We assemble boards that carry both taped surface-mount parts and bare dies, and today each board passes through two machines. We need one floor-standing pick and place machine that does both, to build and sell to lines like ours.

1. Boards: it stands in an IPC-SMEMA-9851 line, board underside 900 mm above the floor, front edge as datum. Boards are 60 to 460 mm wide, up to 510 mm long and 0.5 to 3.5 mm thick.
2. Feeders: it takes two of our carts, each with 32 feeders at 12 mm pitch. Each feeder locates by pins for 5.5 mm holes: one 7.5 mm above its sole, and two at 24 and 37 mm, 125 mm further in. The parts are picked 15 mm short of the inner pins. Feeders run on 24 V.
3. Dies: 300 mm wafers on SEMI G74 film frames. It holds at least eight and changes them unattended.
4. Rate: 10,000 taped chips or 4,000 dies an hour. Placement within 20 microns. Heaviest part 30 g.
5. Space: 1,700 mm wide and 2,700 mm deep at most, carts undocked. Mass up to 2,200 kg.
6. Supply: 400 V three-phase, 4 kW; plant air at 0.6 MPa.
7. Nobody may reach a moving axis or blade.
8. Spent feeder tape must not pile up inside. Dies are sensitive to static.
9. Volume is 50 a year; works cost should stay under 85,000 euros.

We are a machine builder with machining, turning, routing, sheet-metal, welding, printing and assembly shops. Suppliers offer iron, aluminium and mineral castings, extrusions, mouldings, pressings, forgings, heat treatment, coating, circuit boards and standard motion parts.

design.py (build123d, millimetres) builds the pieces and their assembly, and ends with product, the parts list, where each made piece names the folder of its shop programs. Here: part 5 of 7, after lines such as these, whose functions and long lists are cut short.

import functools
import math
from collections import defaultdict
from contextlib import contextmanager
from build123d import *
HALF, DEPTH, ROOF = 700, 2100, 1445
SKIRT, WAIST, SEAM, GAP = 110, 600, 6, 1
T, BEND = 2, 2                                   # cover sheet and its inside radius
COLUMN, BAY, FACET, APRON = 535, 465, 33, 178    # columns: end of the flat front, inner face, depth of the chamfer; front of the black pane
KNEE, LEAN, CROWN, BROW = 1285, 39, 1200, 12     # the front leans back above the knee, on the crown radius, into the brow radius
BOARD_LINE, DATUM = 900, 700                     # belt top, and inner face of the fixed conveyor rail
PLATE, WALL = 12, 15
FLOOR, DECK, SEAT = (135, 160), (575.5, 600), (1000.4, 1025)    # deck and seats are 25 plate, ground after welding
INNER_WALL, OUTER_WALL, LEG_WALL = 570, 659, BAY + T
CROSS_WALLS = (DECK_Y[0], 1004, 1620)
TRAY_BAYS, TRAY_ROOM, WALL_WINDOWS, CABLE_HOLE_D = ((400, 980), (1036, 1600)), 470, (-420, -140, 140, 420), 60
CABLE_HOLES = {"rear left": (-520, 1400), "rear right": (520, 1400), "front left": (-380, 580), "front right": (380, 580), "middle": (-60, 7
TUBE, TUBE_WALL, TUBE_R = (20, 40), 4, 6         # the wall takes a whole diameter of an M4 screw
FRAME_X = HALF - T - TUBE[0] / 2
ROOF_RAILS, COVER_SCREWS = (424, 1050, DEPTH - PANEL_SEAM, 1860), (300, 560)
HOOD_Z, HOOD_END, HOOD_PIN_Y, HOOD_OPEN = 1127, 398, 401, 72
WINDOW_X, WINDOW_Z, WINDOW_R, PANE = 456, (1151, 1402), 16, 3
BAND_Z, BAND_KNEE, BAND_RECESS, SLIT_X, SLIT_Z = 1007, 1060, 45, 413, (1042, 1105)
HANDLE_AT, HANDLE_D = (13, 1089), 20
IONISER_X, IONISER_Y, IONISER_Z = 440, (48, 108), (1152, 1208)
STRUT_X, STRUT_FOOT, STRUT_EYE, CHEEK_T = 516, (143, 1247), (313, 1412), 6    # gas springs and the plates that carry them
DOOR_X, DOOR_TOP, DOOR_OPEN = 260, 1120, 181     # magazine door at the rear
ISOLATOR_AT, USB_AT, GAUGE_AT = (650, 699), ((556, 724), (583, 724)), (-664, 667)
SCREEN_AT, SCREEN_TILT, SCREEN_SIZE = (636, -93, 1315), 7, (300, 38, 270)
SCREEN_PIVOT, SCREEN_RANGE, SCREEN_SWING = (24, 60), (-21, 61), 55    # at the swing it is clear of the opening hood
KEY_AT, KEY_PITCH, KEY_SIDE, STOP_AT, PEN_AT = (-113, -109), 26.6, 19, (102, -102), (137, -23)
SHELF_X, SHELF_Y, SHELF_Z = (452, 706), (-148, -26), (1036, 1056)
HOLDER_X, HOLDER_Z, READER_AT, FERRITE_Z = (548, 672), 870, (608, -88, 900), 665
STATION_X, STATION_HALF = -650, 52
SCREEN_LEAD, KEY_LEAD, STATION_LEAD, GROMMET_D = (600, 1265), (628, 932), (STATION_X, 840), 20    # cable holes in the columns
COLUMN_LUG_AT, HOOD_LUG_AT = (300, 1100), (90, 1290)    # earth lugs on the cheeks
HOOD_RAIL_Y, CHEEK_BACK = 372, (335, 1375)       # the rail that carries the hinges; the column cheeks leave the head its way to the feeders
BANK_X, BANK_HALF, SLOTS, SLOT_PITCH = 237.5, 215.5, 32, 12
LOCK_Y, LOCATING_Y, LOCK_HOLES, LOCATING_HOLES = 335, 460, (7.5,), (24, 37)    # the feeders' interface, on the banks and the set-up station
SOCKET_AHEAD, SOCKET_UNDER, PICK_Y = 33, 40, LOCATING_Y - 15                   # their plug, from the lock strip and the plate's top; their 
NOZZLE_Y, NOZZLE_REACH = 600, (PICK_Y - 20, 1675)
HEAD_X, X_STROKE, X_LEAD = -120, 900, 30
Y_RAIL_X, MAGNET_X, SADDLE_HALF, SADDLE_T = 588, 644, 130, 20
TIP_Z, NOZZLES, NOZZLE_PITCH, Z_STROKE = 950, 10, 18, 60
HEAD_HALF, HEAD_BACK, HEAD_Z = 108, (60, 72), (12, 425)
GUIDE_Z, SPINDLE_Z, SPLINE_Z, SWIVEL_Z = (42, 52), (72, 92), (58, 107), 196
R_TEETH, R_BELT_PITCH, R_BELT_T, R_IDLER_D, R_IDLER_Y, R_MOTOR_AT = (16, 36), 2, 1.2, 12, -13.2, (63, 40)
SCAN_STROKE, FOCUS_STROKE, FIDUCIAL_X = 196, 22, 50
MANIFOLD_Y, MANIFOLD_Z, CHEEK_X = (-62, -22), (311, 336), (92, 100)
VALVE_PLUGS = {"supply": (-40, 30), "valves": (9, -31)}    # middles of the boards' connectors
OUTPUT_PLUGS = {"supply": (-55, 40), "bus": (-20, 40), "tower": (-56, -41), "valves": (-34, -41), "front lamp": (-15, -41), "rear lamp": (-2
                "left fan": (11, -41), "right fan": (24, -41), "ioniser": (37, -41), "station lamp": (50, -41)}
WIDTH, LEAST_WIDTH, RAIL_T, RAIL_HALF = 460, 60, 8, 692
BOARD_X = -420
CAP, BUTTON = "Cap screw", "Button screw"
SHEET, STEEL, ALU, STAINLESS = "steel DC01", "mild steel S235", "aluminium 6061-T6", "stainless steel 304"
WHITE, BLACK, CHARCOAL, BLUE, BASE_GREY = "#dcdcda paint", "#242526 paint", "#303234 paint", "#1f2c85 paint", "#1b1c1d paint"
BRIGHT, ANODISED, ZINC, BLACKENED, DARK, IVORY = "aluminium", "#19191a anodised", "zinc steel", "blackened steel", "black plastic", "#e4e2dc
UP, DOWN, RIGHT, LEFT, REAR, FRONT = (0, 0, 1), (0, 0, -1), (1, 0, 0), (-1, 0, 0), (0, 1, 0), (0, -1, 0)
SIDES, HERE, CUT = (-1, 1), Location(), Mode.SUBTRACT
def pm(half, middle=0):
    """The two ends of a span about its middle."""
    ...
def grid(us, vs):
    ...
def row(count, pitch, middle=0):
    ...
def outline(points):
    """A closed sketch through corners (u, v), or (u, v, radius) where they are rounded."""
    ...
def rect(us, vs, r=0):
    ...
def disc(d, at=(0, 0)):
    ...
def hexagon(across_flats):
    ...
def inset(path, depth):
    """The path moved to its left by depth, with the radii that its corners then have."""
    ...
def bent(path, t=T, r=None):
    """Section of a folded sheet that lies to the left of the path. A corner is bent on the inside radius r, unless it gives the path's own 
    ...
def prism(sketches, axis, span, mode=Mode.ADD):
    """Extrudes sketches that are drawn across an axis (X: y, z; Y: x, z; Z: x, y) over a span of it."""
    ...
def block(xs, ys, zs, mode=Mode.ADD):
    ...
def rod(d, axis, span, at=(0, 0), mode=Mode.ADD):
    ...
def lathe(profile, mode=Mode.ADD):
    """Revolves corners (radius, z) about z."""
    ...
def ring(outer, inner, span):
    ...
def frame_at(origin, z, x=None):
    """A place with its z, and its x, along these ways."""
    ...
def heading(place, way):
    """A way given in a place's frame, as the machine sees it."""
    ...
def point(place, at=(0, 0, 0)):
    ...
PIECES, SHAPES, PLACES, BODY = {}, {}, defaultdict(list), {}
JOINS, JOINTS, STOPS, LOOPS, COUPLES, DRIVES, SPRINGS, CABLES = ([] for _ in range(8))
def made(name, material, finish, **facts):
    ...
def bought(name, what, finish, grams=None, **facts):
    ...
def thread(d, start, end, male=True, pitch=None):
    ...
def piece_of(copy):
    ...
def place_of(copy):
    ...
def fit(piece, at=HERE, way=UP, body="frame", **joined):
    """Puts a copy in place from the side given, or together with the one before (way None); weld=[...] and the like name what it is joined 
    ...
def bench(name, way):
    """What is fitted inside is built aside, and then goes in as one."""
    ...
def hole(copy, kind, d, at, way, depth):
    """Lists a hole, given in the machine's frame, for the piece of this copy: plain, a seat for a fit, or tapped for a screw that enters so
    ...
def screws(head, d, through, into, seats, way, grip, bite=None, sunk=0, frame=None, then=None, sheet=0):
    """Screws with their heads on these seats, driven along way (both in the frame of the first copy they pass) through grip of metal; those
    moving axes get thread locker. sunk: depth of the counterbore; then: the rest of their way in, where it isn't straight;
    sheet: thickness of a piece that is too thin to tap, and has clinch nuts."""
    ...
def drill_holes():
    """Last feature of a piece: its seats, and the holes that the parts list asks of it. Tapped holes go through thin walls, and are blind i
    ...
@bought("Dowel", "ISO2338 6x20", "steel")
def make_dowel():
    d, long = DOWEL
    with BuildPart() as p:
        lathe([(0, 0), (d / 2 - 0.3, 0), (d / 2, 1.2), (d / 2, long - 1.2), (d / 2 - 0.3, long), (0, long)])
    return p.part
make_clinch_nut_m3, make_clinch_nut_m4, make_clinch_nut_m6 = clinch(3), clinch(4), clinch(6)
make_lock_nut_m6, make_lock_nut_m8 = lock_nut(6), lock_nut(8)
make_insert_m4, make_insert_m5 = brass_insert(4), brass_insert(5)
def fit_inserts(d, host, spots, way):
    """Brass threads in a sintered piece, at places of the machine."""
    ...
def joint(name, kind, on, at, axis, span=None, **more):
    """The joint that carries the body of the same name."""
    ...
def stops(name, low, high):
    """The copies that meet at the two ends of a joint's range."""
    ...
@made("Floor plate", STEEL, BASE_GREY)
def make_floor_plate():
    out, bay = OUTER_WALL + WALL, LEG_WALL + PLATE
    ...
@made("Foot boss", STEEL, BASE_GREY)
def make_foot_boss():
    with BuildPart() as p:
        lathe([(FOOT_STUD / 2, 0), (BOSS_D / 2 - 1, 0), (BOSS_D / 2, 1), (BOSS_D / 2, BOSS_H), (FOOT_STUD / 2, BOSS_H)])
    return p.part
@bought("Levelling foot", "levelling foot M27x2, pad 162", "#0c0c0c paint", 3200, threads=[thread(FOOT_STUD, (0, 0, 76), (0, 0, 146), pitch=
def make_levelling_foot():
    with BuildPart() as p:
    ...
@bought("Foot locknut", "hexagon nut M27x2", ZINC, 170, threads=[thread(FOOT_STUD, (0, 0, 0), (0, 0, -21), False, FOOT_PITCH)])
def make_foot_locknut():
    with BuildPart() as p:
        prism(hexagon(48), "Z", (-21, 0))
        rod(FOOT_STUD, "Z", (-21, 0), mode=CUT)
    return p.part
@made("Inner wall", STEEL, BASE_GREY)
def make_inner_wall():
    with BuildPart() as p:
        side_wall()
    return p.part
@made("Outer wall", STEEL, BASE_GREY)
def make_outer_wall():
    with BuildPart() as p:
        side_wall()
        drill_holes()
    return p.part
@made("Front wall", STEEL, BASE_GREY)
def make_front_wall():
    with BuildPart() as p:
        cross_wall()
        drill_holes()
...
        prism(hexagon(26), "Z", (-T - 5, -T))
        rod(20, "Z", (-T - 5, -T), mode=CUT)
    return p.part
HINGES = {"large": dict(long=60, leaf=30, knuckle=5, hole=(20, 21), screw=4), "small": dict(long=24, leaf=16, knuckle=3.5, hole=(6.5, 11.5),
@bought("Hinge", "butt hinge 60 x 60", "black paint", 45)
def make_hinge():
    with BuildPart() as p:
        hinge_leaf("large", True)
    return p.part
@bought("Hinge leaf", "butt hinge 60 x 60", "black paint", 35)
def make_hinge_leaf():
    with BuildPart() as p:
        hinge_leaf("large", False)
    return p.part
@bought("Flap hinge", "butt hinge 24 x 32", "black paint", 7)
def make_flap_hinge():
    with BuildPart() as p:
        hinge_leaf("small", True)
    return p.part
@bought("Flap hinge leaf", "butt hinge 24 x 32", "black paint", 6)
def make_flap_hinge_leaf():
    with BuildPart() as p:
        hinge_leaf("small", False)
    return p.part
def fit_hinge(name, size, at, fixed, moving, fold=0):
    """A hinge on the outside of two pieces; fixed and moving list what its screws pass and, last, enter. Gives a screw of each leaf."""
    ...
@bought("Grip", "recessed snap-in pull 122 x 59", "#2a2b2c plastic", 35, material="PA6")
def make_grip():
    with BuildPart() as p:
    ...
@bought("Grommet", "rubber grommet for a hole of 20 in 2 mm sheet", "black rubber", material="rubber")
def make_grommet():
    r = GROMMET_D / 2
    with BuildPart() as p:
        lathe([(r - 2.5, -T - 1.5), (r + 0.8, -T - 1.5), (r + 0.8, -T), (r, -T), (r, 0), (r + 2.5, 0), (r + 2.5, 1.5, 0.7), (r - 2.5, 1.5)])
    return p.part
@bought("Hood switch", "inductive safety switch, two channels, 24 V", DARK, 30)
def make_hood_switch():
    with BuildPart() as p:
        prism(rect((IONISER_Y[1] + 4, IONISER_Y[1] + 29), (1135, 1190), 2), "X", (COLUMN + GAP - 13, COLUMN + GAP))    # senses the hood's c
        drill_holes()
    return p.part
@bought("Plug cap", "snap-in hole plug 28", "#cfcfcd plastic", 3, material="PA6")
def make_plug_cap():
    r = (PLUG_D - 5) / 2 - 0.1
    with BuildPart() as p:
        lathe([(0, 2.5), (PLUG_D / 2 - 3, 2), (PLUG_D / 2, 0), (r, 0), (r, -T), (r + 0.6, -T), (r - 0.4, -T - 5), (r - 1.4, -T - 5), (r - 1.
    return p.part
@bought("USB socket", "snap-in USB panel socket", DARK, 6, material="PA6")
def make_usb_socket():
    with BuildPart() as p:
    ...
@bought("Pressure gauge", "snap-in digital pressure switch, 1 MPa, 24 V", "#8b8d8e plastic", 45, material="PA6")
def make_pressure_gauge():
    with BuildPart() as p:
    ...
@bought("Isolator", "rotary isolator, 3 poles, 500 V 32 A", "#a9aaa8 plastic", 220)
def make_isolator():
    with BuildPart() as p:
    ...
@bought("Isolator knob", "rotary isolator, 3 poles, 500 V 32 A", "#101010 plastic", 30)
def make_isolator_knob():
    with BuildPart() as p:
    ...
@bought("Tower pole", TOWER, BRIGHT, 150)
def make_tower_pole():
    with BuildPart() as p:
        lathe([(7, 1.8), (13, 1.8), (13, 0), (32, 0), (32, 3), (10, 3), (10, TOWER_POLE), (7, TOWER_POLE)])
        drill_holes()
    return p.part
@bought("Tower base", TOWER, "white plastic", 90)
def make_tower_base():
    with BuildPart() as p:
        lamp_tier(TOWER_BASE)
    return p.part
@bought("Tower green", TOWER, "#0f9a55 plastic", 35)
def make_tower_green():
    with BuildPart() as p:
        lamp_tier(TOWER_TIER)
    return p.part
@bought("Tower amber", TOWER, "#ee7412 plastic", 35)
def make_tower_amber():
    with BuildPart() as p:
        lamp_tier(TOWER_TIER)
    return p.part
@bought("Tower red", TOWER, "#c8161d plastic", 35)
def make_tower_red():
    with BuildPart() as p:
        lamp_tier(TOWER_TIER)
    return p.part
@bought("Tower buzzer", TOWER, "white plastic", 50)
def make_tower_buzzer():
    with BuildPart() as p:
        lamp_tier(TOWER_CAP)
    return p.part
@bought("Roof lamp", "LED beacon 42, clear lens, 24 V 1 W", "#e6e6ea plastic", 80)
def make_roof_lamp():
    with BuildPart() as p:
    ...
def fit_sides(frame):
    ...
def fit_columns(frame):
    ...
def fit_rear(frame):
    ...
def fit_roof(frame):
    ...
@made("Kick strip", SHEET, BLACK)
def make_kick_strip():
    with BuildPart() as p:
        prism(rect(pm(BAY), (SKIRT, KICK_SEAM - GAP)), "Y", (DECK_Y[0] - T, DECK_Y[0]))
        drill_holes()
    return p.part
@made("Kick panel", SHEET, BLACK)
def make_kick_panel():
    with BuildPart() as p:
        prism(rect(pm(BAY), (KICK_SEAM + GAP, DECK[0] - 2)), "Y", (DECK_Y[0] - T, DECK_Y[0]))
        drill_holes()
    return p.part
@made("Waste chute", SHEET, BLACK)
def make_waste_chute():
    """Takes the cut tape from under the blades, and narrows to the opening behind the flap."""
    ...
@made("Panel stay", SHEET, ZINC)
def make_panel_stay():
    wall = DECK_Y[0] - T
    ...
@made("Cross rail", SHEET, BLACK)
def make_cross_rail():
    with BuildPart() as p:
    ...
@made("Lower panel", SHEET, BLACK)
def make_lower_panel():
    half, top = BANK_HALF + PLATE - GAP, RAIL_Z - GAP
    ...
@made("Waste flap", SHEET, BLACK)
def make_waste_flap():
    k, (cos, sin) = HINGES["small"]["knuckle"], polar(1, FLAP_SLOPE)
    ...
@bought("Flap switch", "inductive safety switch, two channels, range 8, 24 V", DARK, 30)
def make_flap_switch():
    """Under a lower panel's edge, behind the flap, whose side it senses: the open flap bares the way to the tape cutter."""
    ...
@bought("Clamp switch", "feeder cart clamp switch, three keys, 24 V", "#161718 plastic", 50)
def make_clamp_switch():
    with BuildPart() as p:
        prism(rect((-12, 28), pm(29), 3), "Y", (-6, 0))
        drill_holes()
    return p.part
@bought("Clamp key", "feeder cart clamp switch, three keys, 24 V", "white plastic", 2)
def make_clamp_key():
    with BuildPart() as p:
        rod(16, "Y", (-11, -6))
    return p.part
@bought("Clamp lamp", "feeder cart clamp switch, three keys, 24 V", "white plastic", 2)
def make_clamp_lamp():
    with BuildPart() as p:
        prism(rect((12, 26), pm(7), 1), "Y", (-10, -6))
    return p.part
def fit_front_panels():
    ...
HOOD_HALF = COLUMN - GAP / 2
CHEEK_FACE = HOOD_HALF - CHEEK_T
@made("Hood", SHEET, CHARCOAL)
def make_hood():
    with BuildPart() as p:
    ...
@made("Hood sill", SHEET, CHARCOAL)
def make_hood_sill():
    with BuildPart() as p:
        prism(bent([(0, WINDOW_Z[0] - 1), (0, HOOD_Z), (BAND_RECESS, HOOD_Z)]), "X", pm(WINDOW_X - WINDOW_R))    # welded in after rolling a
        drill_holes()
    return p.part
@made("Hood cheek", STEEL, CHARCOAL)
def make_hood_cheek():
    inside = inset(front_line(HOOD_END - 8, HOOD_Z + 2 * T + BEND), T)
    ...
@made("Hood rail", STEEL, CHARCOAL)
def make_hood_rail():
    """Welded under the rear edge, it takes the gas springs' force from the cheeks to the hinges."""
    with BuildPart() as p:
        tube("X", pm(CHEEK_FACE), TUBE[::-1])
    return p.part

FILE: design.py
def window_line():
    """The pane's outer face, from the brow down."""
    _, brow, knee, _ = inset(front_line(HOOD_END, HOOD_Z), T)
    return [brow[:2], knee, (T, HOOD_Z + 5)]


@made("Window", GLAZING, "#39423f clear")
def make_window():
    with BuildPart() as p:
        prism(bent(window_line(), PANE), "X", pm(WINDOW_X + 14))
        block(pm(HOOD_HALF), (0, 2 * LEAN), (WINDOW_Z[1] + 25, ROOF), CUT)
        drill_holes()
    return p.part


@made("Blue panel", SHEET, BLUE)
def make_blue_panel():
    y = BAND_RECESS
    with BuildPart() as p:
        prism(bent([(6, HOOD_Z - T), (y, HOOD_Z - T), (y, BAND_Z), (y + 30, BAND_Z)]), "X", pm(WINDOW_X - GAP / 2))
        prism(rect(pm(SLIT_X), SLIT_Z, 2), "Y", (y, y + T), CUT)
        drill_holes()
    return p.part


@made("Slit pane", GLAZING, "clear")
def make_slit_pane():
    with BuildPart() as p:
        prism(rect(pm(SLIT_X + 12), (SLIT_Z[0] - 20, SLIT_Z[1] + 17), 3), "Y", (BAND_RECESS + T, BAND_RECESS + T + PANE))
        drill_holes()
    return p.part


def blue_end(side):
    deep = BAND_RECESS + 30
    prism(outline([(WINDOW_X, BAND_Z), (BAY, BAND_Z), (HOOD_HALF, BAND_KNEE), (HOOD_HALF, HOOD_Z), (WINDOW_X, HOOD_Z)]), "Y", (0, deep))
    prism(outline([(0, BAND_KNEE), (0, BAND_Z), (FACET, BAND_Z)]), "X", (WINDOW_X, HOOD_HALF), CUT)
    hollow = [(WINDOW_X + 6, BAND_Z + 14), (HOOD_HALF - 6, BAND_KNEE + 5), (HOOD_HALF - 6, HOOD_Z - 6), (WINDOW_X + 6, HOOD_Z - 6)]
    prism(outline(hollow), "Y", (FACET + 4, deep), CUT)
    if side < 0:
        mirror(about=Plane.YZ, mode=Mode.REPLACE)
    drill_holes()


@made("Blue end right", "PA12", BLUE)
def make_blue_end_right():
    with BuildPart() as p:
        blue_end(1)
    return p.part


@made("Blue end left", "PA12", BLUE)
def make_blue_end_left():
    with BuildPart() as p:
        blue_end(-1)
    return p.part


@bought("Wide washer", "washer DIN 9021 6.4 x 18 x 1.6", ZINC)
def make_wide_washer():
    with BuildPart() as p:
        ring(18, 6.4, (0, 1.6))
    return p.part


@made("Handle bar", ALU, BLUE)
def make_handle_bar():
    with BuildPart() as p:
        rod(HANDLE_D, "X", pm(WINDOW_X), HANDLE_AT)
        drill_holes()
    return p.part


@made("Ioniser bracket", SHEET, "#4a4c4e paint")
def make_ioniser_bracket():
    with BuildPart() as p:
        prism(bent([(IONISER_X - 26, IONISER_Y[0] - T), (CHEEK_FACE, IONISER_Y[0] - T), (CHEEK_FACE, IONISER_Y[0] + 24)]), "Z", pm(16))
        drill_holes()
    return p.part


@bought("Ioniser", "bar ioniser 880, 24 V 12 W", "#d9d3ca plastic", 1100)
def make_ioniser():
    (y0, y1), (z0, z1) = IONISER_Y, IONISER_Z
    with BuildPart() as p:
        prism(outline([(y0 + 10, z0, 8), (y1, z0, 8), (y1, z1, 3), (y0, z1, 2), (y0, z0 + 22, 6)]), "X", pm(IONISER_X))
        prism([rect(pm(IONISER_X - 28), pm(0.6, z)) for z in (z1 - 6, z1 - 15)], "Y", (y0, y0 + 1), CUT)
        prism(rect((-385, -235), (z0 + 9, z0 + 20), 2), "Y", (y0, y0 + 9), CUT)
        drill_holes()
    return p.part


HOOD_PIN = (HOOD_PIN_Y, ROOF + HINGES["large"]["knuckle"])
STRUT_LONG, STRUT_PISTON = math.dist(STRUT_FOOT, STRUT_EYE), (70, 78)
OPEN_EYE = Vector(*HOOD_PIN) + (Vector(*STRUT_EYE) - Vector(*HOOD_PIN)).rotate(Axis.Z, -HOOD_OPEN)
STRUT_STROKE = (OPEN_EYE - Vector(*STRUT_FOOT)).length - STRUT_LONG    # at its end the piston stops the open hood
STRUT = "gas spring 18/8, stroke 100, 350 N, end-damped, with ball studs"    # fitted rod down, so that its oil damps the last of the stroke


def strut_eye(z):
    rod(16, "X", pm(5), (0, z))
    rod(6.1, "X", pm(5), (0, z), CUT)


@bought("Strut tube", STRUT, "black paint", 190)
def make_strut_tube():
    with BuildPart() as p:
        rod(8, "Z", (5, 24))
        rod(18, "Z", (24, STRUT_LONG - 30))
        rod(14.1, "Z", (STRUT_PISTON[0] - 2, STRUT_PISTON[1] + STRUT_STROKE), mode=CUT)
        rod(8.1, "Z", (STRUT_PISTON[1], STRUT_LONG - 30), mode=CUT)
        strut_eye(0)
    return p.part


@bought("Strut rod", STRUT, "chrome", 70)
def make_strut_rod():
    with BuildPart() as p:
        rod(14, "Z", STRUT_PISTON)
        rod(8, "Z", (STRUT_PISTON[1], STRUT_LONG - 5))
        strut_eye(STRUT_LONG)
    return p.part


@functools.cache
def strut_stud(reach):
    """Shoulder stud along z, from its seat on a cheek to beyond the eye."""
    with BuildPart() as p:
        lathe([(0, -CHEEK_T), (3, -CHEEK_T), (3, 0), (5.5, 0), (5.5, reach - 5.1), (3, reach - 5.1), (3, reach + 5.1), (5, reach + 5.1), (5, reach + 9), (0, reach + 9)])
        prism(hexagon(4), "Z", (reach + 6, reach + 9), CUT)
    return p.part


@bought("Strut foot stud", STRUT, ZINC, 12, threads=[thread(6, (0, 0, 0), (0, 0, -CHEEK_T))])
def make_strut_foot_stud():
    return strut_stud(COLUMN + GAP - STRUT_X)


@bought("Strut eye stud", STRUT, ZINC, 9, threads=[thread(6, (0, 0, 0), (0, 0, -CHEEK_T))])
def make_strut_eye_stud():
    return strut_stud(CHEEK_FACE - STRUT_X)


def fit_hood(frame):
    with bench("hood", [(0, -10, 0), (0, 0, 500)]):
        hood = fit("Hood", body="hood")
        sill = fit("Hood sill", way=DOWN, body="hood", weld=[hood])
        cheeks = [fit("Hood cheek", beside(s, CHEEK_FACE, CHEEK_T), (s, 0, 0), "hood", weld=[hood]) for s in SIDES]
        rail = fit("Hood rail", Pos(0, HOOD_RAIL_Y, ROOF - T - TUBE[0] / 2), DOWN, "hood", weld=[hood, *cheeks])
        studs = [(host, on_crown(x, z) * frame_at((0, 0, -T), DOWN)) for host, z in ((sill, WINDOW_Z[0] - 8), (hood, WINDOW_Z[1] + 13)) for x in row(4, 270)]
        fit_pane("Window", HERE, [(0, 11, -0.8), (0, 120, 0), (0, 0, -400)], studs)
        fit_earth(cheeks[0], frame_at((-CHEEK_FACE, *HOOD_LUG_AT), RIGHT, REAR), RIGHT)
        with bench("handle", DOWN):
            bar = fit("Handle bar", body="hood")
            ends = [fit("Blue end " + hand, way=(s, 0, 0), body="hood") for s, hand in zip(SIDES, ("left", "right"))]
            inserts = []
            for s, end in zip(SIDES, ends):
                at = frame_at((s * (WINDOW_X + 20), *HANDLE_AT), (s, 0, 0))
                hole(end, "plain", 19, point(at), (s, 0, 0), HOOD_HALF - WINDOW_X - 20)
                fit("Wide washer", at, [(s * 100, 0, 0)], "hood")
                screws(CAP, 6, end, bar, [(0, 0, 1.6)], DOWN, 21.6, bite=12, frame=at, then=[(s * 60, 0, 0)])    # 2 N m and thread locker: the nylon bears 8 MPa
                inserts += fit_inserts(5, end, [(s * x, 27, HOOD_Z) for x in (WINDOW_X + 24, HOOD_HALF - 16)], DOWN)
        for insert in inserts:
            screws(CAP, 5, hood, insert, [(0, 0, T)], DOWN, T, frame=place_of(insert))
        with bench("blue panel", REAR):
            panel = fit("Blue panel", body="hood")
            fit_pane("Slit pane", HERE, REAR, [(panel, frame_at((x, BAND_RECESS + T, z), REAR)) for x, z in grid(row(3, 390), (SLIT_Z[0] - 10, SLIT_Z[1] + 8))])
        screws(BUTTON, 4, panel, sill, [(x, 32, HOOD_Z - T) for x in row(6, 166)], UP, T, sheet=T)
        with bench("ioniser", REAR):
            ioniser = fit("Ioniser", body="hood")
            brackets = [fit("Ioniser bracket", Pos(0, 0, IONISER_Z[1] - 12) * Rot(0, 90 - 90 * s, 0), FRONT, "hood") for s in SIDES]
            for bracket in brackets:
                screws(BUTTON, 3, bracket, ioniser, [(x, IONISER_Y[0] - T, z) for x, z in grid((IONISER_X - 19, IONISER_X - 6), pm(6))], REAR, T)
        for bracket, cheek in zip(brackets, cheeks):
            screws(BUTTON, 3, bracket, cheek, [(CHEEK_FACE - T, IONISER_Y[0] + 17, z) for z in pm(8)], RIGHT, T, bite=4)
    joint("hood", "hinge", "frame", (0, *HOOD_PIN), LEFT, (0, HOOD_OPEN), after={"screen": SCREEN_SWING}, holds_by=["Strut tube-1", "Strut rod-1"])
    stops("hood", ["Blue end left-1", "Hood pad-1"], ["Strut rod-1", "Strut tube-1"])
    along = Vector(0, STRUT_EYE[0] - STRUT_FOOT[0], STRUT_EYE[1] - STRUT_FOOT[1]).normalized()
    for s, name in zip(SIDES, ("left strut", "right strut")):
        foot, eye, inward = (s * STRUT_X, *STRUT_FOOT), (s * STRUT_X, *STRUT_EYE), (-s, 0, 0)
        fit("Strut tube", frame_at(eye, tuple(-along)), [(-s * 80, 0, 0), (0, 0, -20), (0, 330, 0), (0, 0, 470)], name + " tube")
        fit("Strut rod", frame_at(eye, tuple(-along)), None, name)
        fit("Strut foot stud", frame_at((s * (COLUMN + GAP), *STRUT_FOOT), inward), None)
        fit("Strut eye stud", frame_at((s * CHEEK_FACE, *STRUT_EYE), inward), None, "hood")
        joint(name, "hinge", "frame", foot, RIGHT)
        joint(name + " tube", "slide", name, foot, tuple(along))
        LOOPS.append({"between": [name + " tube", "hood"], "at": eye, "axis": RIGHT})
    fit_roof(frame)
    for x in pm(350):
        fit_hinge("Hinge", "large", Pos(x, *HOOD_PIN), ["Roof-1", frame[ROOF_RAILS[0]]], [hood, rail])


# ======== Screen, about the middle of its face

SCREEN = Pos(SCREEN_AT) * Rot(-SCREEN_TILT, 0, 0)
SCREEN_X, SCREEN_D, SCREEN_Z = SCREEN_SIZE[0] / 2, SCREEN_SIZE[1], SCREEN_SIZE[2] / 2
BACK_LEAD = (52, -100)
GLASS, KEYS = ((-126, 125), (-70, 117)), [(KEY_AT[0] + k * KEY_PITCH, KEY_AT[1]) for k in range(6)]


@made("Screen housing", SHEET, "#1e1f20 paint")
def make_screen_housing():
    with BuildPart() as p:
        prism(bent([(-SCREEN_X, SCREEN_D), (-SCREEN_X, 0), (SCREEN_X, 0), (SCREEN_X, SCREEN_D)]), "Z", pm(SCREEN_Z - T - BEND))
        prism(bent([(SCREEN_D, SCREEN_Z), (0, SCREEN_Z), (0, -SCREEN_Z), (SCREEN_D, -SCREEN_Z)]), "X", pm(SCREEN_X - T - BEND))
        prism([rect(*GLASS, 1), disc(22.3, STOP_AT), *[disc(16.2, at) for at in KEYS]], "Y", (0, T), CUT)
        drill_holes()
    return p.part


@bought("Display", "12.1 inch touch display, open frame, 24 V 15 W", "#040404 plastic", 1700)
def make_display():
    with BuildPart() as p:
        prism(outline([(-SCREEN_X + T, T, 3), (SCREEN_X - T, T, 3), (SCREEN_X - T, SCREEN_D - T), (-SCREEN_X + T, SCREEN_D - T)]), "Z", (GLASS[1][0] - 6, SCREEN_Z - 8))
        drill_holes()
    return p.part


@made("Screen back", SHEET, "#1e1f20 paint")
def make_screen_back():
    with BuildPart() as p:
        prism(rect(pm(SCREEN_X - T - 0.5), pm(SCREEN_Z - T - 0.5), 2), "Y", (SCREEN_D - T, SCREEN_D))
        rod(GROMMET_D, "Y", (SCREEN_D - T, SCREEN_D), BACK_LEAD, CUT)
        drill_holes()
    return p.part


def key():
    prism(rect(pm(KEY_SIDE / 2), pm(KEY_SIDE / 2), 1.5), "Z", (0, 6))
    rod(16, "Z", (-24, 0))


KEY, KEY_THREAD = "lit square push button 16, 24 V", [thread(16, (0, 0, 0), (0, 0, -12), pitch=1)]


@bought("White key", KEY + ", white", "#dfe3f0 plastic", 8, threads=KEY_THREAD)
def make_white_key():
    with BuildPart() as p:
        key()
    return p.part


@bought("Yellow key", KEY + ", yellow", "#f5b400 plastic", 8, threads=KEY_THREAD)
def make_yellow_key():
    with BuildPart() as p:
        key()
    return p.part


@bought("Red key", KEY + ", red", "#e11d1d plastic", 8, threads=KEY_THREAD)
def make_red_key():
    with BuildPart() as p:
        key()
    return p.part


@bought("Green key", KEY + ", green", "#39a83f plastic", 8, threads=KEY_THREAD)
def make_green_key():
    with BuildPart() as p:
        key()
    return p.part


@bought("Key nut", "ring nut M16x1", DARK, 1, threads=[thread(16, (0, 0, -T), (0, 0, -T - 4), False, 1)])
def make_key_nut():
    with BuildPart() as p:
        ring(20, 16, (-T - 4, -T))
    return p.part


@bought("Stop plate", "legend plate for an emergency stop, 22", "#f7c200 plastic", 4)
def make_stop_plate():
    with BuildPart() as p:
        prism(rect(pm(23.5), (-23, 27), 1), "Z", (0, 1.5))
        rod(22.3, "Z", (0, 1.5), mode=CUT)
    return p.part


@bought("Stop button", "emergency stop 22, two NC contacts, 24 V 1 A", "#d0151c plastic", 35, threads=[thread(22, (0, 0, 1.5), (0, 0, -12), pitch=1)])
def make_stop_button():
    with BuildPart() as p:
        lathe([(0, -26), (11, -26), (11, 1.5), (14, 1.5), (14, 7), (9, 7), (9, 13), (15.5, 13), (15.5, 23, 5), (0, 26)])
    return p.part


@bought("Stop nut", "ring nut M22x1", DARK, 2, threads=[thread(22, (0, 0, -T), (0, 0, -T - 5), False, 1)])
def make_stop_nut():
    with BuildPart() as p:
        ring(28, 22, (-T - 5, -T))
    return p.part


@bought("Pen holder", "self-adhesive holder for a touch pen", "#121213 plastic", 4, material="PA6")
def make_pen_holder():
    with BuildPart() as p:
        prism(outline([(-7, 0), (-7, -12, 6), (7, -12, 6), (7, 0)]), "Z", pm(24))
        rod(8.5, "Z", (-22, 24), (0, -6), CUT)
    return p.part


PIVOT, PIVOT_BACK = "friction swivel for a screen, VESA 75, 10 N m", SCREEN_PIVOT[1] + 22    # it bears 130 N on the stop button
ARM_T, ARM_X, ARM_SCREWS = 6, (642, HALF - 3), (90, 165, 240)


@bought("Screen swivel", PIVOT, "black paint", 260)
def make_screen_swivel():
    x, y = SCREEN_PIVOT
    with BuildPart() as p:
        prism(rect(pm(46), pm(46), 6), "Y", (SCREEN_D, SCREEN_D + 4))    # VESA 75
        block(pm(6, x), (SCREEN_D + 4, y), pm(18))
        rod(20, "Z", pm(18), SCREEN_PIVOT)
        rod(8.1, "Z", pm(18), SCREEN_PIVOT, CUT)
        drill_holes()
    return p.part


@bought("Screen swivel fork", PIVOT, "black paint", 190)
def make_screen_swivel_fork():
    x, y = SCREEN_PIVOT
    with BuildPart() as p:
        block(pm(20, x), (PIVOT_BACK - 8, PIVOT_BACK), pm(30))
        for zs in ((-30, -18.05), (18.05, 30)):
            prism(outline([(x - 10, y - 10, 9.9), (x + 10, y - 10, 9.9), (x + 10, PIVOT_BACK), (x - 10, PIVOT_BACK)]), "Z", zs)
        rod(8, "Z", pm(30), SCREEN_PIVOT)
        drill_holes()
    return p.part


@made("Screen bracket", STEEL, WHITE)
def make_screen_bracket():
    _, y, z = point(SCREEN, (SCREEN_PIVOT[0], PIVOT_BACK, -34))
    top = ROOF + ARM_T
    with BuildPart() as p:
        prism(bent([(ARM_SCREWS[-1] + 14, top), (y + (top - z) * math.tan(math.radians(SCREEN_TILT)), top), (y, z)], ARM_T), "X", ARM_X)
        drill_holes()
    return p.part

def fit_screen(frame):
    out, back = heading(SCREEN, FRONT), heading(SCREEN, REAR)
    with bench("screen", UP):
        housing = fit("Screen housing", SCREEN, body="screen")
        for (x, z), colour in zip(KEYS, ("White", "White", "White", "Yellow", "Red", "Green")):
            fit(colour + " key", SCREEN * frame_at((x, 0, z), FRONT), out, "screen")
            fit("Key nut", SCREEN * frame_at((x, 0, z), FRONT), back, "screen")
        for piece, way in (("Stop plate", out), ("Stop button", out), ("Stop nut", back)):
            fit(piece, SCREEN * frame_at((STOP_AT[0], 0, STOP_AT[1]), FRONT), way, "screen")
        fit("Pen holder", SCREEN * Pos(PEN_AT[0], 0, PEN_AT[1]), out, "screen", glue=[housing])
        display = fit("Display", SCREEN, back, "screen")
        for s in SIDES:
            screws(BUTTON, 3, housing, display, [(s * SCREEN_X, 22, z) for z in (-50, 100)], (-s, 0, 0), T)
        lid = fit("Screen back", SCREEN, back, "screen")
        fit("Grommet", SCREEN * frame_at((BACK_LEAD[0], SCREEN_D, BACK_LEAD[1]), REAR), back, "screen", snap=[lid])
        swivel = fit("Screen swivel", SCREEN, back, "screen")
        fork = fit("Screen swivel fork", SCREEN, None)
        screws(BUTTON, 4, [swivel, lid], display, [(x, SCREEN_D + 4, z) for x, z in grid(pm(37.5), pm(37.5))], FRONT, 4 + T)
        bracket = fit("Screen bracket", way=back)
        screws(BUTTON, 5, bracket, fork, [(x, PIVOT_BACK + ARM_T, z) for x, z in grid(pm(10, SCREEN_PIVOT[0]), pm(20))], FRONT, ARM_T, bite=6, frame=SCREEN)
    screws(BUTTON, 4, [bracket, "Upper column right-1"], frame["Top rail", 1, DEPTH / 2], [(FRAME_X, y, ROOF + ARM_T) for y in ARM_SCREWS], DOWN, ARM_T + T, TUBE_WALL)
    joint("screen", "hinge", "frame", point(SCREEN, (*SCREEN_PIVOT, 0)), heading(SCREEN, UP), SCREEN_RANGE, holds_by=[swivel, fork])
    stops("screen", [housing, "Hood-1"], [lid, bracket])


# ======== Shelf and code reader on the right column

@made("Reader holder", SHEET, WHITE)
def make_reader_holder():
    (x0, x1), top, edge = HOLDER_X, SHELF_Z[0], T + BEND
    with BuildPart() as p:
        prism(bent([(x1, -110), (x1, 0), (x0, 0), (x0, -110)]), "Z", (HOLDER_Z + edge, top))
        prism(outline([(-110, HOLDER_Z), (-26, HOLDER_Z), (-110, top)]), "X", HOLDER_X, CUT)
        prism(bent([(-66, HOLDER_Z), (0, HOLDER_Z), (0, top)]), "X", (x0 + edge, x1 - edge))
        prism(rect((x0 + 24, x1 - 14), (HOLDER_Z + 40, top - 8), 4), "Y", (-T, 0), CUT)
        drill_holes()
    return p.part


@made("Shelf", SHEET, WHITE)
def make_shelf():
    (x0, x1), (y0, y1), (z0, z1), edge = SHELF_X, SHELF_Y, SHELF_Z, T + BEND
    with BuildPart() as p:
        prism(bent([(x0, z1), (x0, z0), (x1, z0), (x1, z1)]), "Y", (y0 + edge, y1 - edge))
        prism(bent([(y0, z1), (y0, z0), (y1, z0), (y1, z1)]), "X", (x0 + edge, x1 - edge))
    return p.part


@made("Reader cradle", "PA12", "#141414 paint")
def make_reader_cradle():
    low = HOLDER_Z + T - READER_AT[2]
    with BuildPart() as p:
        prism(rect(pm(46), (-30, 62), 10), "Z", (low, 14))
        block(pm(37), (-30, 62), (0, 14), CUT)
        prism(rect(pm(18), (-60, 19), 17.9), "Z", (low, 0), CUT)
        prism(outline([(-30, low), (14, low), (-30, -12)]), "X", pm(46), CUT)
        drill_holes()
    return p.part


READER = "handheld code reader, USB, 5 V 2 W"


@bought("Code reader", READER, IVORY, 140)
def make_code_reader():
    with BuildPart() as p:
        loft([Plane.XY.offset(z) * rect(pm(w), (-d, d + 14), w - 3) for z, w, d in ((0, 27, 27), (14, 36, 36), (30, 34, 34), (40, 22, 24))])
        loft([Plane.XY.offset(z) * disc(d) for z, d in ((-100, 28), (-60, 33), (-25, 29), (0, 34))])
    return p.part


@bought("Ferrite", "clip-on ferrite for a 4 mm cord", IVORY, 25)
def make_ferrite():
    with BuildPart() as p:
        lathe([(2, -18), (9.5, -18, 3), (9.5, 18, 3), (2, 18)])
    return p.part


@bought("Reader boot", READER, "#2b2b2d plastic", 10)
def make_reader_boot():
    with BuildPart() as p:
        lathe([(0, -100), (14, -100), (14, -112, 3), (6, -114), (4, -126), (0, -126)])
    return p.part


def fit_shelf():
    with bench("shelf", FRONT):
        holder = fit("Reader holder")
        fit("Shelf", weld=[holder])
    screws(BUTTON, 4, holder, "Upper column right-1", [(x, -T, z) for x, z in ((HOLDER_X[0] + 14, 950), (HOLDER_X[0] + 14, 896), (HOLDER_X[1] - 14, 896))], REAR, T,
           sheet=T)
    with bench("reader cradle", FRONT):
        cradle = fit("Reader cradle", Pos(READER_AT))
        inserts = fit_inserts(4, cradle, [(x, -46, HOLDER_Z + T) for x in pm(25, READER_AT[0])], UP)
    for insert in inserts:
        screws(BUTTON, 4, holder, insert, [(0, 0, T)], DOWN, T, bite=8, frame=place_of(insert))
    fit("Code reader", Pos(READER_AT), [(0, 0, 16), (0, -150, 0)], rests=[cradle])
    fit("Reader boot", Pos(READER_AT), None)
    fit("Ferrite", Pos(*READER_AT[:2], FERRITE_Z), FRONT)


# ======== Feeder set-up station on the left column, about its own middle

STATION_Z, STATION_FRONT, STATION_PIVOT, CRADLE_ROLLERS = (808, 877), -205, (-72, 776), ((-292, 412), (-20, 500))
AXLE_D, REEL_SPACER = 14, 22
STATION_SLOTS, STATION_TOP = row(4, 2 * SLOT_PITCH), STATION_Z[1] + 15
STATION_SIDE_Z, STATION_LAMP, STATION_SOCKET = (740, 905), (22, 836), (STATION_SLOTS[0], STATION_TOP - SOCKET_UNDER)
STATION_LOCK_Y = STATION_FRONT - 10 + SOCKET_AHEAD
CRADLE = [(-72, 812, 12), (-320, 404, 14), (-264, 385), (-95, 385), (-4, 457), (-4, 700)]


@made("Station back", SHEET, WHITE)
def make_station_back():
    with BuildPart() as p:
        prism(rect(pm(STATION_HALF), (735, 955), 3), "Y", (-T, 0))
        rod(GROMMET_D, "Y", (-T, 0), (0, STATION_LEAD[1]), CUT)
        drill_holes()
    return p.part


def station_sides():
    """Cuts the sides of the box to their outline."""
    low, high = STATION_Z
    under = outline([(-220, 730), (-40, 730), (-92, 764, 8), (-92, low, 8), (-220, low)])
    over = outline([(-220, high), (-175, high), (-140, 905), (-140, 910), (-220, 910)])
    prism([under, over, rect((-28, -12), (750, 805), 6), rect((-30, -12), (826, 856), 2)], "X", pm(STATION_HALF), CUT)


@made("Station box", SHEET, WHITE)
def make_station_box():
    h = STATION_HALF - T
    with BuildPart() as p:
        prism(bent([(-h, STATION_FRONT), (h, STATION_FRONT), (h, -T)]), "Z", STATION_SIDE_Z)
        station_sides()
        prism([disc(6, at) for at in (STATION_LAMP, STATION_SOCKET)], "Y", (STATION_FRONT, STATION_FRONT + T), CUT)    # leads
        drill_holes()
    return p.part


@made("Station side", SHEET, WHITE)
def make_station_side():
    with BuildPart() as p:
        block((T - STATION_HALF, 2 * T - STATION_HALF), (STATION_FRONT + T, -T), STATION_SIDE_Z)    # welded in: the box is too deep to fold twice
        station_sides()
        drill_holes()
    return p.part


@made("Station deck", ALU, BRIGHT)
def make_station_deck():
    with BuildPart() as p:
        prism(rect(pm(STATION_HALF - 2 * T), (STATION_FRONT + 6, -20), 2), "Z", (STATION_Z[1], STATION_TOP))
        drill_holes()
    return p.part


@made("Station lock strip", STEEL, "#57534c paint")
def make_station_lock_strip():
    with BuildPart() as p:
        pin_strip(STATION_HALF - 5, STATION_SLOTS, 12, 18, LOCK_HOLES)
        drill_holes()
    return p.part


@made("Station locating strip", STEEL, "#57534c paint")
def make_station_locating_strip():
    with BuildPart() as p:
        pin_strip(STATION_HALF - 5, STATION_SLOTS, 12, 45, LOCATING_HOLES)
        drill_holes()
    return p.part


@bought("Station lamp", "self-adhesive status lamp, green, 24 V", "#10402e plastic", 3)
def make_station_lamp():
    with BuildPart() as p:
        prism(rect(pm(8), pm(6), 1), "Y", (-3, 0))
    return p.part


@bought("Station socket", "feeder socket, 4 poles, 24 V", DARK, 10)
def make_station_socket():
    with BuildPart() as p:
        prism(rect(pm(5), pm(17), 3), "Y", (-3, 0))
        prism(rect(pm(5), pm(8), 1), "Y", (-10, -3))
        drill_holes()
    return p.part


@made("Cradle side", SHEET, WHITE)
def make_cradle_side():
    with BuildPart() as p:
        prism(outline(CRADLE), "X", (0, T))
        prism(outline([(-60, 740, 26), (-236, 442, 16), (-100, 442, 10), (-50, 482, 10)]), "X", (0, T), CUT)
        drill_holes()
    return p.part


@made("Cradle floor", SHEET, WHITE)
def make_cradle_floor():
    with BuildPart() as p:
        prism(bent([*CRADLE[2:5], (CRADLE[4][0], 485)]), "X", pm(STATION_HALF - T))
    return p.part


@made("Cradle roller", "acetal (POM)", DARK)
def make_cradle_roller():
    with BuildPart() as p:
        rod(25, "Z", pm(STATION_HALF - T))
        drill_holes()
    return p.part


@made("Cradle axle", ALU, BRIGHT)
def make_cradle_axle():
    with BuildPart() as p:
        rod(AXLE_D, "Z", pm(STATION_HALF - 2 * T))
        drill_holes()
    return p.part


@made("Reel spacer", ALU, ANODISED)
def make_reel_spacer():
    bore = (AXLE_D + 0.1) / 2
    with BuildPart() as p:
        lathe([(bore, 0), (11, 0), (13, 2), (13, REEL_SPACER - 2), (11, REEL_SPACER), (bore, REEL_SPACER)])
    return p.part


def fit_station():
    at, h, top = Pos(STATION_X, 0, 0), STATION_HALF - T, STATION_TOP
    with bench("station box", FRONT):
        back = fit("Station back", at)
        box = fit("Station box", at, FRONT, weld=[back])
        walls = fit("Station side", at, LEFT, weld=[back, box]), box
        fit("Grommet", frame_at((STATION_X, -T, STATION_LEAD[1]), FRONT), [(0, -20, 0), (0, 0, 130)], snap=[back])
    screws(BUTTON, 4, back, "Upper column left-1", [(x, -T, z) for x, z in grid(pm(18, 10), (752, 935))], REAR, T, sheet=T)
    with bench("station deck", UP):
        deck = fit("Station deck", at)
        for name, y in (("Station lock strip", STATION_LOCK_Y), ("Station locating strip", STATION_LOCK_Y + LOCATING_Y - LOCK_Y)):
            screws(CAP, 4, deck, fit(name, at * Pos(0, y, top)), [(x, y + 6, STATION_Z[1]) for x in pm(2 * SLOT_PITCH)], UP, 15, bite=5)
    for s, wall in zip(SIDES, walls):
        screws(BUTTON, 4, wall, deck, [(s * h, y, top - 7.5) for y in (-130, -35)], (-s, 0, 0), T)
    fit("Station lamp", at * Pos(STATION_LAMP[0], STATION_FRONT, STATION_LAMP[1]), FRONT, glue=[box])
    socket = fit("Station socket", at * Pos(STATION_SOCKET[0], STATION_FRONT, STATION_SOCKET[1]), FRONT)
    screws(BUTTON, 3, socket, box, [(0, -3, z) for z in pm(12.5)], REAR, 3, sheet=T)
    with bench("cradle axle", DOWN):
        axle = fit("Cradle axle", at * frame_at((0, *STATION_PIVOT), RIGHT))
        for s in SIDES:
            fit("Reel spacer", at * frame_at((s * (h - T - 1 - REEL_SPACER), *STATION_PIVOT), (s, 0, 0)), (s, 0, 0), glue=[axle])
    with bench("reel cradle", DOWN):
        floor = fit("Cradle floor", at)
        sides = [fit("Cradle side", at * beside(s, h, T), (s, 0, 0), weld=[floor]) for s in SIDES]
        for y, z in CRADLE_ROLLERS:
            roller = fit("Cradle roller", at * frame_at((0, y, z), RIGHT), FRONT)    # screwed fast, and the reel slides on it
            for s, side in zip(SIDES, sides):
                screws(BUTTON, 5, side, roller, [(s * STATION_HALF, y, z)], (-s, 0, 0), T, bite=18, frame=at)
    for s, side, wall in zip(SIDES, sides, walls):
        screws(BUTTON, 5, [side, wall], axle, [(s * STATION_HALF, *STATION_PIVOT)], (-s, 0, 0), 2 * T, frame=at)


def fit_covers(frame):
    fit_front_panels()
    fit_sides(frame)
    fit_columns(frame)
    fit_rear(frame)
    fit_hood(frame)
    fit_screen(frame)
    fit_shelf()
    fit_station()


# ======== The machine, in the order in which it is built

fit_base()
fit_banks()
fit_push_up()
MOVING_STANDS = fit_width_drive()
fit_camera_bridge()
fit_ejector()
fit_wafer_table()
fit_magazine()
fit_electrics()
fit_head(fit_gantry())
COVER_FRAME = fit_cover_frame()
fit_conveyor(MOVING_STANDS)
fit_chains(COVER_FRAME)
fit_covers(COVER_FRAME)
fit("Board", Pos(BOARD_X, DATUM, BOARD_LINE), [(-800, 0, 0)], "board")
joint("board", "slide", "frame", (BOARD_X, DATUM + WIDTH / 2, BOARD_LINE), RIGHT, (0, 1400), loose=True)


def with_travel(steps, groups):
    """The steps with the way that each has to come: its own length along that way, and a hand's breadth."""
    for s in steps:
        if "group" in s:
            with_travel(s["steps"], groups)
            groups["@" + s["group"]] = [c for inner in s["steps"] for name in inner.get("put", []) for c in groups.get(name, [name])]
        elif "from" in s:
            copies = [c for name in s["put"] for c in groups.get(name, [name])]
            along = [(place_of(c) * Pos(corner)).position.dot(Vector(s["from"])) for c in copies for corner in box_corners(piece_of(c))]
            s["travel"] = math.ceil(max(along) - min(along)) + (5 if "screw M" in copies[0] else 60)
    return steps

@functools.cache
def box_corners(piece):
    box = SHAPES[piece]().bounding_box(optimal=False)
    return [(x, y, z) for x in (box.min.X, box.max.X) for y in (box.min.Y, box.max.Y) for z in (box.min.Z, box.max.Z)]


POWER, MOTOR, SIGNAL, AIR, RED, PALE = "#3a3b3d rubber", "#2c2d2f rubber", "#1a1a1b rubber", "#2a63c8 plastic", "#b3161c rubber", "#dcdcd6 rubber"
EARTH, TAKEN, LEVEL = "#7fb51d rubber", defaultdict(int), 470


def to(x=None, y=None, z=None):
    """The next corner of a cable; what is left out stays as it was."""
    return x, y, z


def cable(d, finish, *way):
    """A cable through corners, bent round each on 3.2 diameters or on the radius that it gives. A name in between is the body that carries what follows."""
    body, corners = "frame", []
    for item in way:
        if isinstance(item, str):
            body = item
            continue
        at = Vector(*[old if new is None else new for new, old in zip(item[:3], corners[-1][1] if corners else item)])
        if not corners or (at - corners[-1][1]).length > 0.5:
            corners.append((body, at, item[3] if len(item) > 3 else 3.2 * d))
    through = [(*corners[0][:2], corners[1][1] - corners[0][1])]
    legs = [b[1] - a[1] for a, b in zip(corners, corners[1:])]
    turns = [0, *[math.radians(u.get_angle(v)) for u, v in zip(legs, legs[1:])], 0]
    wanted = [max(2, r * math.tan(turn / 2)) for (_, _, r), turn in zip(corners, turns)]
    for k, ((body, b, r), turn) in enumerate(zip(corners, turns)):
        if turn > 0.01:
            u, v = legs[k - 1].normalized(), legs[k].normalized()
            shares = [leg.length * wanted[k] / (wanted[k] + other) for leg, other in ((legs[k - 1], wanted[k - 1]), (legs[k], wanted[k + 1]))]    # two bends share a short leg
            reach = min(r * math.tan(turn / 2), *shares)
            r, inward, count = reach / math.tan(turn / 2), (v - u * v.dot(u)).normalized(), 4 if reach > 40 else 2
            for sin, cos in ((math.sin(turn * k / count), math.cos(turn * k / count)) for k in range(count + 1)):
                through.append((body, b + u * (r * sin - reach) + inward * (r - r * cos), u * cos + inward * sin))
    through.append((*corners[-1][:2], corners[-1][1] - corners[-2][1]))
    spaced = [p for p, before in zip(through, [None, *through]) if not before or (p[1] - before[1]).length > 0.1]
    CABLES.append({"d": d, "finish": finish, "through": [[body, [round(n, 2) for n in at], [round(n, 4) for n in way.normalized()]] for body, at, way in spaced]})


def take(what, count):
    """The next free one of several places side by side."""
    TAKEN[what] += 1
    return (TAKEN[what] - 1) % count


def socket(unit):
    """A free socket on top of a unit, or the named plug of the output board."""
    if unit in OUTPUT_PLUGS:
        return point(place_of("Output board-1"), (*OUTPUT_PLUGS[unit], 1.6))
    w, d, h = UNIT_SIZE[piece_of(unit)]
    spots = grid(row(max(1, int(0.6 * w / 12)), 12), [y for ridge in pm(d / 4) for y in pm(d / 24, ridge)])
    return point(place_of(unit), (*spots[take(unit, len(spots))], h + 10))


def lane(trunk):
    return row(6, 6)[take(trunk, 6)]


def through_wall(y, x, ahead, shift):
    """Through the window at x of the cross wall at y."""
    return to(x + 2 * shift, y - ahead * 70), to(y=y + ahead * 70)


def link(d, finish, a, b):
    """From unit to unit, over the tops of those between."""
    start, end, shift = socket(a), socket(b), lane("links")
    top = max(start[2], end[2]) + 6.5 * d
    level = top if math.dist(start[:2], end[:2]) < 190 else max(top, LEVEL + shift / 2)
    ahead = (end[1] > CROSS_WALLS[1]) - (start[1] > CROSS_WALLS[1])
    cable(d, finish, start, to(z=level), *(through_wall(CROSS_WALLS[1], WALL_WINDOWS[1], ahead, shift) if ahead else ()), to(*end[:2]), end)


def to_column(unit, side):
    """From a unit through an arch into a box frame, and forward in it to the foot of the column."""
    start, shift = socket(unit), lane(side)
    return start, to(z=435 + shift), to(y=shift + (1300 if start[1] > CROSS_WALLS[1] else 900)), to(x=side * 624 + shift), to(y=200 + shift)


def to_deck(unit, name):
    """From a unit to under a hole of the deck."""
    start, (x, y), shift = socket(unit), CABLE_HOLES[name], lane(name)
    ahead = (y > CROSS_WALLS[1]) - (start[1] > CROSS_WALLS[1])
    window = through_wall(CROSS_WALLS[1], min(WALL_WINDOWS, key=lambda w: abs(w - x)), ahead, shift) if ahead else ()
    return start, to(z=LEVEL + shift / 2), *window, to(x + shift, y + shift)


def to_rear(unit, side):
    start, shift = socket(unit), lane(("rear", side))
    walls = [corner for y in CROSS_WALLS[1:] if y > start[1] for corner in through_wall(y, side * WALL_WINDOWS[-1], 1, shift)]
    return start, to(z=LEVEL + shift / 2), *walls


def plugged(copy, d):
    """The last two corners before a servo's socket."""
    x, y, z = SERVO_SOCKET[piece_of(copy)]
    return point(place_of(copy), (x, y - 6.4 * d, z)), point(place_of(copy), (x, y, z))


def in_chain(at, runs, levels, across, up, moving):
    """Into a chain's fixed end, round its bend and to its moving end."""
    r = (levels[1] - levels[0]) / 2
    corners = [point(at, (x, across, z)) for x, z in ((runs[0] + 60, levels[0] + up), (up - r, levels[0] + up), (up - r, levels[1] - up), (runs[1], levels[1] - up))]
    return corners[0], (*corners[1], r - up), (*corners[2], r - up), moving, corners[3]


def to_beam(unit, across, up):
    """From a unit through the left box frame, up behind the covers and through the Y chain; it ends heading for the front."""
    k, gap = take("riser", 8), -(OUTER_WALL + WALL + HALF - T) / 2
    chain = in_chain(Y_CHAIN, Y_CHAIN_RUNS, Y_CHAIN_Z, across, up, "beam")
    return (socket(unit), to(z=450), to(-500, 1345 + 13 * k), to(x=-608), to(z=800), to(x=gap), to(z=1000), to(y=1030 - 13 * k, z=1130), to(z=chain[0][2]),
            to(chain[0][0], 1130), *chain[1:])


def along_beam(unit, across, up):
    """On from the Y chain down to the front edge of the beam's top."""
    shift = lane("beam") / 2
    return *to_beam(unit, across, up), to(y=BEAM_Y - 80), to(x=-580), to(y=BEAM_Y - 42 + shift, z=BEAM_TOP + 16 + shift)


def to_head(unit, across, up, beside_others):
    chain = in_chain(X_CHAIN, X_CHAIN_RUNS, X_CHAIN_Z, beside_others, 0, "head")
    return *to_beam(unit, across, up), to(y=BEAM_Y - 80), to(x=-580), to(y=BEAM_Y - 46, z=chain[0][2] + 56), to(x=X_CHAIN_FIXED + 130), to(y=chain[0][1],
            z=chain[0][2]), *chain[1:]


def on_head(x, y, z):
    return point(HEAD, (x, y, z))


def wire_supplies():
    terminals, (x, z) = "Terminals-1", INLETS["mains"]
    end = socket(terminals)
    cable(13, POWER, (-x, DEPTH + 120, z), to(y=1750), to(z=LEVEL - 20), to(y=960), to(*end[:2]), end)
    for unit, dx in ((terminals, -9), ("Breaker-1", 9)):
        start = socket(unit)
        cable(12, POWER, start, to(z=340 + dx), to(x=624 + 2 * dx), to(y=160), to(z=ISOLATOR_AT[1] - 90), to(ISOLATOR_AT[0] + dx, z=ISOLATOR_AT[1]), to(y=60))
    for a, b in zip(chain := ("Breaker-1", "Mains filter-1", "Transformer-1", "Branch breaker-1", "Contactor-1", "Contactor-2", *DRIVE_UNITS[:5]), chain[1:]):
        link(10, POWER, a, b)
    for chain in (("Branch breaker-1", "Logic supply-1", "Fuse block-1"), ("Branch breaker-1", "Logic supply-2", "Feeder fuses-1"),
                  ("Contactor-2", "Head supply-1", "Head fuses-1", "Needle amplifier-1")):
        for a, b in zip(chain, chain[1:]):
            link(8, POWER, a, b)
    for a, b in (*[("Fuse block-1", unit) for unit in ("Controller-1", "Safety relay-1", "supply")], *zip(("Fuse block-1", *DRIVE_UNITS), DRIVE_UNITS)):
        link(6, RED, a, b)
    torque_off = ("Safety relay-1", *DRIVE_UNITS, "Head fuses-1")
    for a, b in (*zip(("Controller-1", *DRIVE_UNITS), DRIVE_UNITS), *zip(torque_off, torque_off[1:]), ("Controller-1", "bus"), ("valves", "Air set-1"),
                 *[("Safety relay-1", unit) for unit in ("Contactor-1", "Contactor-2", "Controller-1", "Air set-1")]):
        link(5, SIGNAL, a, b)
    (x, z), end = INLETS["air"], socket("Air set-1")
    cable(12, AIR, (-x, DEPTH + 120, z), to(y=1750), to(z=LEVEL), to(y=1580), to(*end[:2]), end)


def wire_earths():
    # From the earth bar to the base, the trays, the cover frame, both columns, the hood, the side panels and the rear covers
    bar = "Terminals-1"
    into = lambda host: [point(place_of(EARTHS[host]), (0, y, 3)) for y in (56, 20)]
    to_side = lambda s: (socket(bar), to(z=420), to(x=s * 624 + lane(s)), to(y=180))
    before, end = into("Floor plate-1")
    cable(5, EARTH, socket(bar), to(z=290), to(*before[:2]), before, end)
    for host, way in (("Power tray-1", ()), ("Control tray-1", through_wall(CROSS_WALLS[1], WALL_WINDOWS[-1], 1, 30))):
        before, end = into(host)
        cable(5, EARTH, socket(bar), to(z=330), *way, to(*before[:2]), before, end)
    for s, host in zip(SIDES, ("Column cheek-1", "Column cheek-2")):
        before, end = into(host)
        cable(5, EARTH, *to_side(s), to(z=940), to(*before[:2], 1000), before, end)
    before, end = into("Hood cheek-1")
    cable(5, EARTH, *to_side(-1), to(z=1020), to(x=-494), to(y=CHEEK_BACK[0] - 15), to(z=1405), to(y=HOOD_PIN_Y), "hood", to(x=-450), to(y=200), to(*before[:2], 1385), before, end)
    before, end = into("Lower post-8")
    cable(5, EARTH, socket(bar), to(z=300), to(y=940), to(x=before[0]), to(z=before[2]), before, end)
    for s, hand in zip(SIDES, ("left", "right")):
        before, end = into(f"Lower side {hand}-1")
        cable(5, EARTH, socket(bar), to(z=440), to(s * 624, before[1]), to(z=before[2]), before, end)
        before, end = into(f"Slot panel {hand}-1")
        cable(5, EARTH, socket(bar), to(z=445), to(s * 610, before[1]), to(z=before[2]), before, end)
    before, end = into("Rear skirt-1")
    cable(5, EARTH, *to_rear(bar, 1), to(y=2040), to(before[0], z=before[2]), before, end)
    for host, body in (("Rear cover-1", "frame"), ("Rear door-1", "door")):
        before, end = into(host)
        cable(5, EARTH, *to_rear(bar, -1), to(x=-500, y=1760), to(y=2050), to(z=before[2] - 50), to(x=-DOOR_X - 30), body, to(*before[:2]), before, end)


def wire_gantry():
    coil_z, coil_x, behind = SEAT[1] + 24, MAGNET_X + 20, BEAM_Y + 100
    over_beam = lambda unit, across, x: (*to_beam(unit, across, -6), to(y=BEAM_Y - 80), to(x=x, z=BEAM_TOP + 26))    # outside the X chain's sweep
    cable(8, MOTOR, *over_beam("Gantry drive-1", -16, -588), to(y=BEAM_Y + SADDLE_HALF + 50), to(-coil_x, z=coil_z + 90), to(z=coil_z), to(y=BEAM_Y + SADDLE_HALF))
    cable(8, MOTOR, *along_beam("Gantry drive-2", -7, -6), to(x=coil_x), to(y=BEAM_Y + SADDLE_HALF + 50), to(z=coil_z), to(y=BEAM_Y + SADDLE_HALF))
    before, end = plugged("X servo-1", 8)
    cable(8, MOTOR, *along_beam("Gantry drive-3", 2, -6), to(x=end[0]), to(y=before[1]), before, end)
    x, top = SADDLE_X[0] - 6, SADDLE_Z + SADDLE_T - 2
    cable(4.5, SIGNAL, *over_beam("Gantry drive-1", 10, -597), to(y=behind), to(x=-x), to(z=top))
    cable(4.5, SIGNAL, *along_beam("Gantry drive-2", 16, -6), to(x=x + 45, z=BEAM_TOP + 26), to(y=behind), to(x=x), to(z=top))
    for d, finish, unit, across, beside_others in ((10, MOTOR, "Head fuses-1", -13, 12), (8, SIGNAL, "Controller-1", 0, 0)):
        cable(d, finish, *to_head(unit, across, 4.3, beside_others), to(x=HEAD_X + 52 + 2 * beside_others),
              to(HEAD_X + 22 + 2 * beside_others, y=NOZZLE_Y + HEAD_BACK[1] + DRIVE_SIZE[1], z=TIP_Z + JUNCTION_Z + 14))
    cable(8, RED, *to_head("Air set-1", 11, 4.3, -11), to(x=HEAD_X + 114), to(y=NOZZLE_Y + 40), on_head(150, *GALLERY), on_head(CHEEK_X[0], *GALLERY))


def wire_head():
    back = HEAD_BACK[1]
    for x in SPINDLE_XS:
        cable(3, SIGNAL, "head", on_head(0.55 * x, back, JUNCTION_Z - 10), on_head(0.55 * x, 52, JUNCTION_Z - 10), on_head(0.55 * x, 52, 340), on_head(x, 52, 322),
              on_head(x, 52, MOTOR_Z[1]))
    for k, x in enumerate(SPINDLE_XS, 1):
        loop = [on_head(x, y, z) for y, z in ((PORT_Y, MANIFOLD_Z[0] - 6), (PORT_Y, 280), (-56, 250), (-56, 185), (-33, 185))]
        cable(3, PALE, "head", *loop, f"lift {k}", on_head(x, -33, SWIVEL_Z + 20), on_head(x, -13, SWIVEL_Z + 20))

    def down_the_side(s, k, y):
        z = JUNCTION_Z - 6 + 8 * k
        return "head", on_head(s * DRIVE_SIZE[0] / 2, back + 16, z), on_head(s * 105, back + 16, z), on_head(s * 105, y, z)

    for s, servo_copy in zip((1, -1), ("Turn servo-1", "Turn servo-2")):
        end = plugged(servo_copy, 4)[1]
        cable(4, SIGNAL, *down_the_side(s, 0, R_MOTOR_AT[1]), to(z=end[2]), end)
    cable(4, SIGNAL, *down_the_side(-1, 1, 52), to(z=TIP_Z + 38))
    cable(4, SIGNAL, *down_the_side(-1, 2, -6), to(z=TIP_Z + 152), on_head(-105, BLOCK_FRONT - 15, 152), to(x=HEAD_X - FIDUCIAL_X), to(z=TIP_Z + 118))
    cable(4, RED, *down_the_side(1, 1, 10), to(z=TIP_Z + 175), on_head(105, BLOCK_FRONT - 14, 110), to(x=HEAD_X + FIDUCIAL_X + 15))
    cable(4, RED, *down_the_side(1, 2, -6), to(z=TIP_Z + 200), on_head(105, BLOCK_FRONT - 45, 160), to(z=TIP_Z + 120), "focus", to(x=HEAD_X + FIDUCIAL_X + 15))
    cable(3, SIGNAL, "head", on_head(0, 50, 14), to(z=TIP_Z - 10), on_head(30, 50, -10), to(y=NOZZLE_Y + 70), "scan", to(x=HEAD_X - SCAN_STROKE / 2), to(y=NOZZLE_Y + 26))
    cable(3, SIGNAL, *down_the_side(1, 3, GALLERY[0]), to(z=TIP_Z + MANIFOLD_Z[1] + 16), to(x=HEAD_X + SPINDLE_XS[-1] + 5))    # the pressure sensors
    feed, valves = [point(place_of("Valve board-1"), (*VALVE_PLUGS[name], 1.6)) for name in ("supply", "valves")]
    cable(4, SIGNAL, "head", to(feed[0], NOZZLE_Y + back, TIP_Z + JUNCTION_Z + 16), to(y=NOZZLE_Y + 51), to(z=TIP_Z + HEAD_Z[1] + 14), to(y=feed[1] - 22),
          to(z=feed[2]), feed)
    cable(4, PALE, "head", valves, to(y=valves[1] - 22), to(z=TIP_Z + 320), to(y=NOZZLE_Y - 4), to(z=TIP_Z + MANIFOLD_Z[1] + 16),
          to(x=HEAD_X + NOZZLE_PITCH / 2, y=NOZZLE_Y + MANIFOLD_Y[1] - 3))
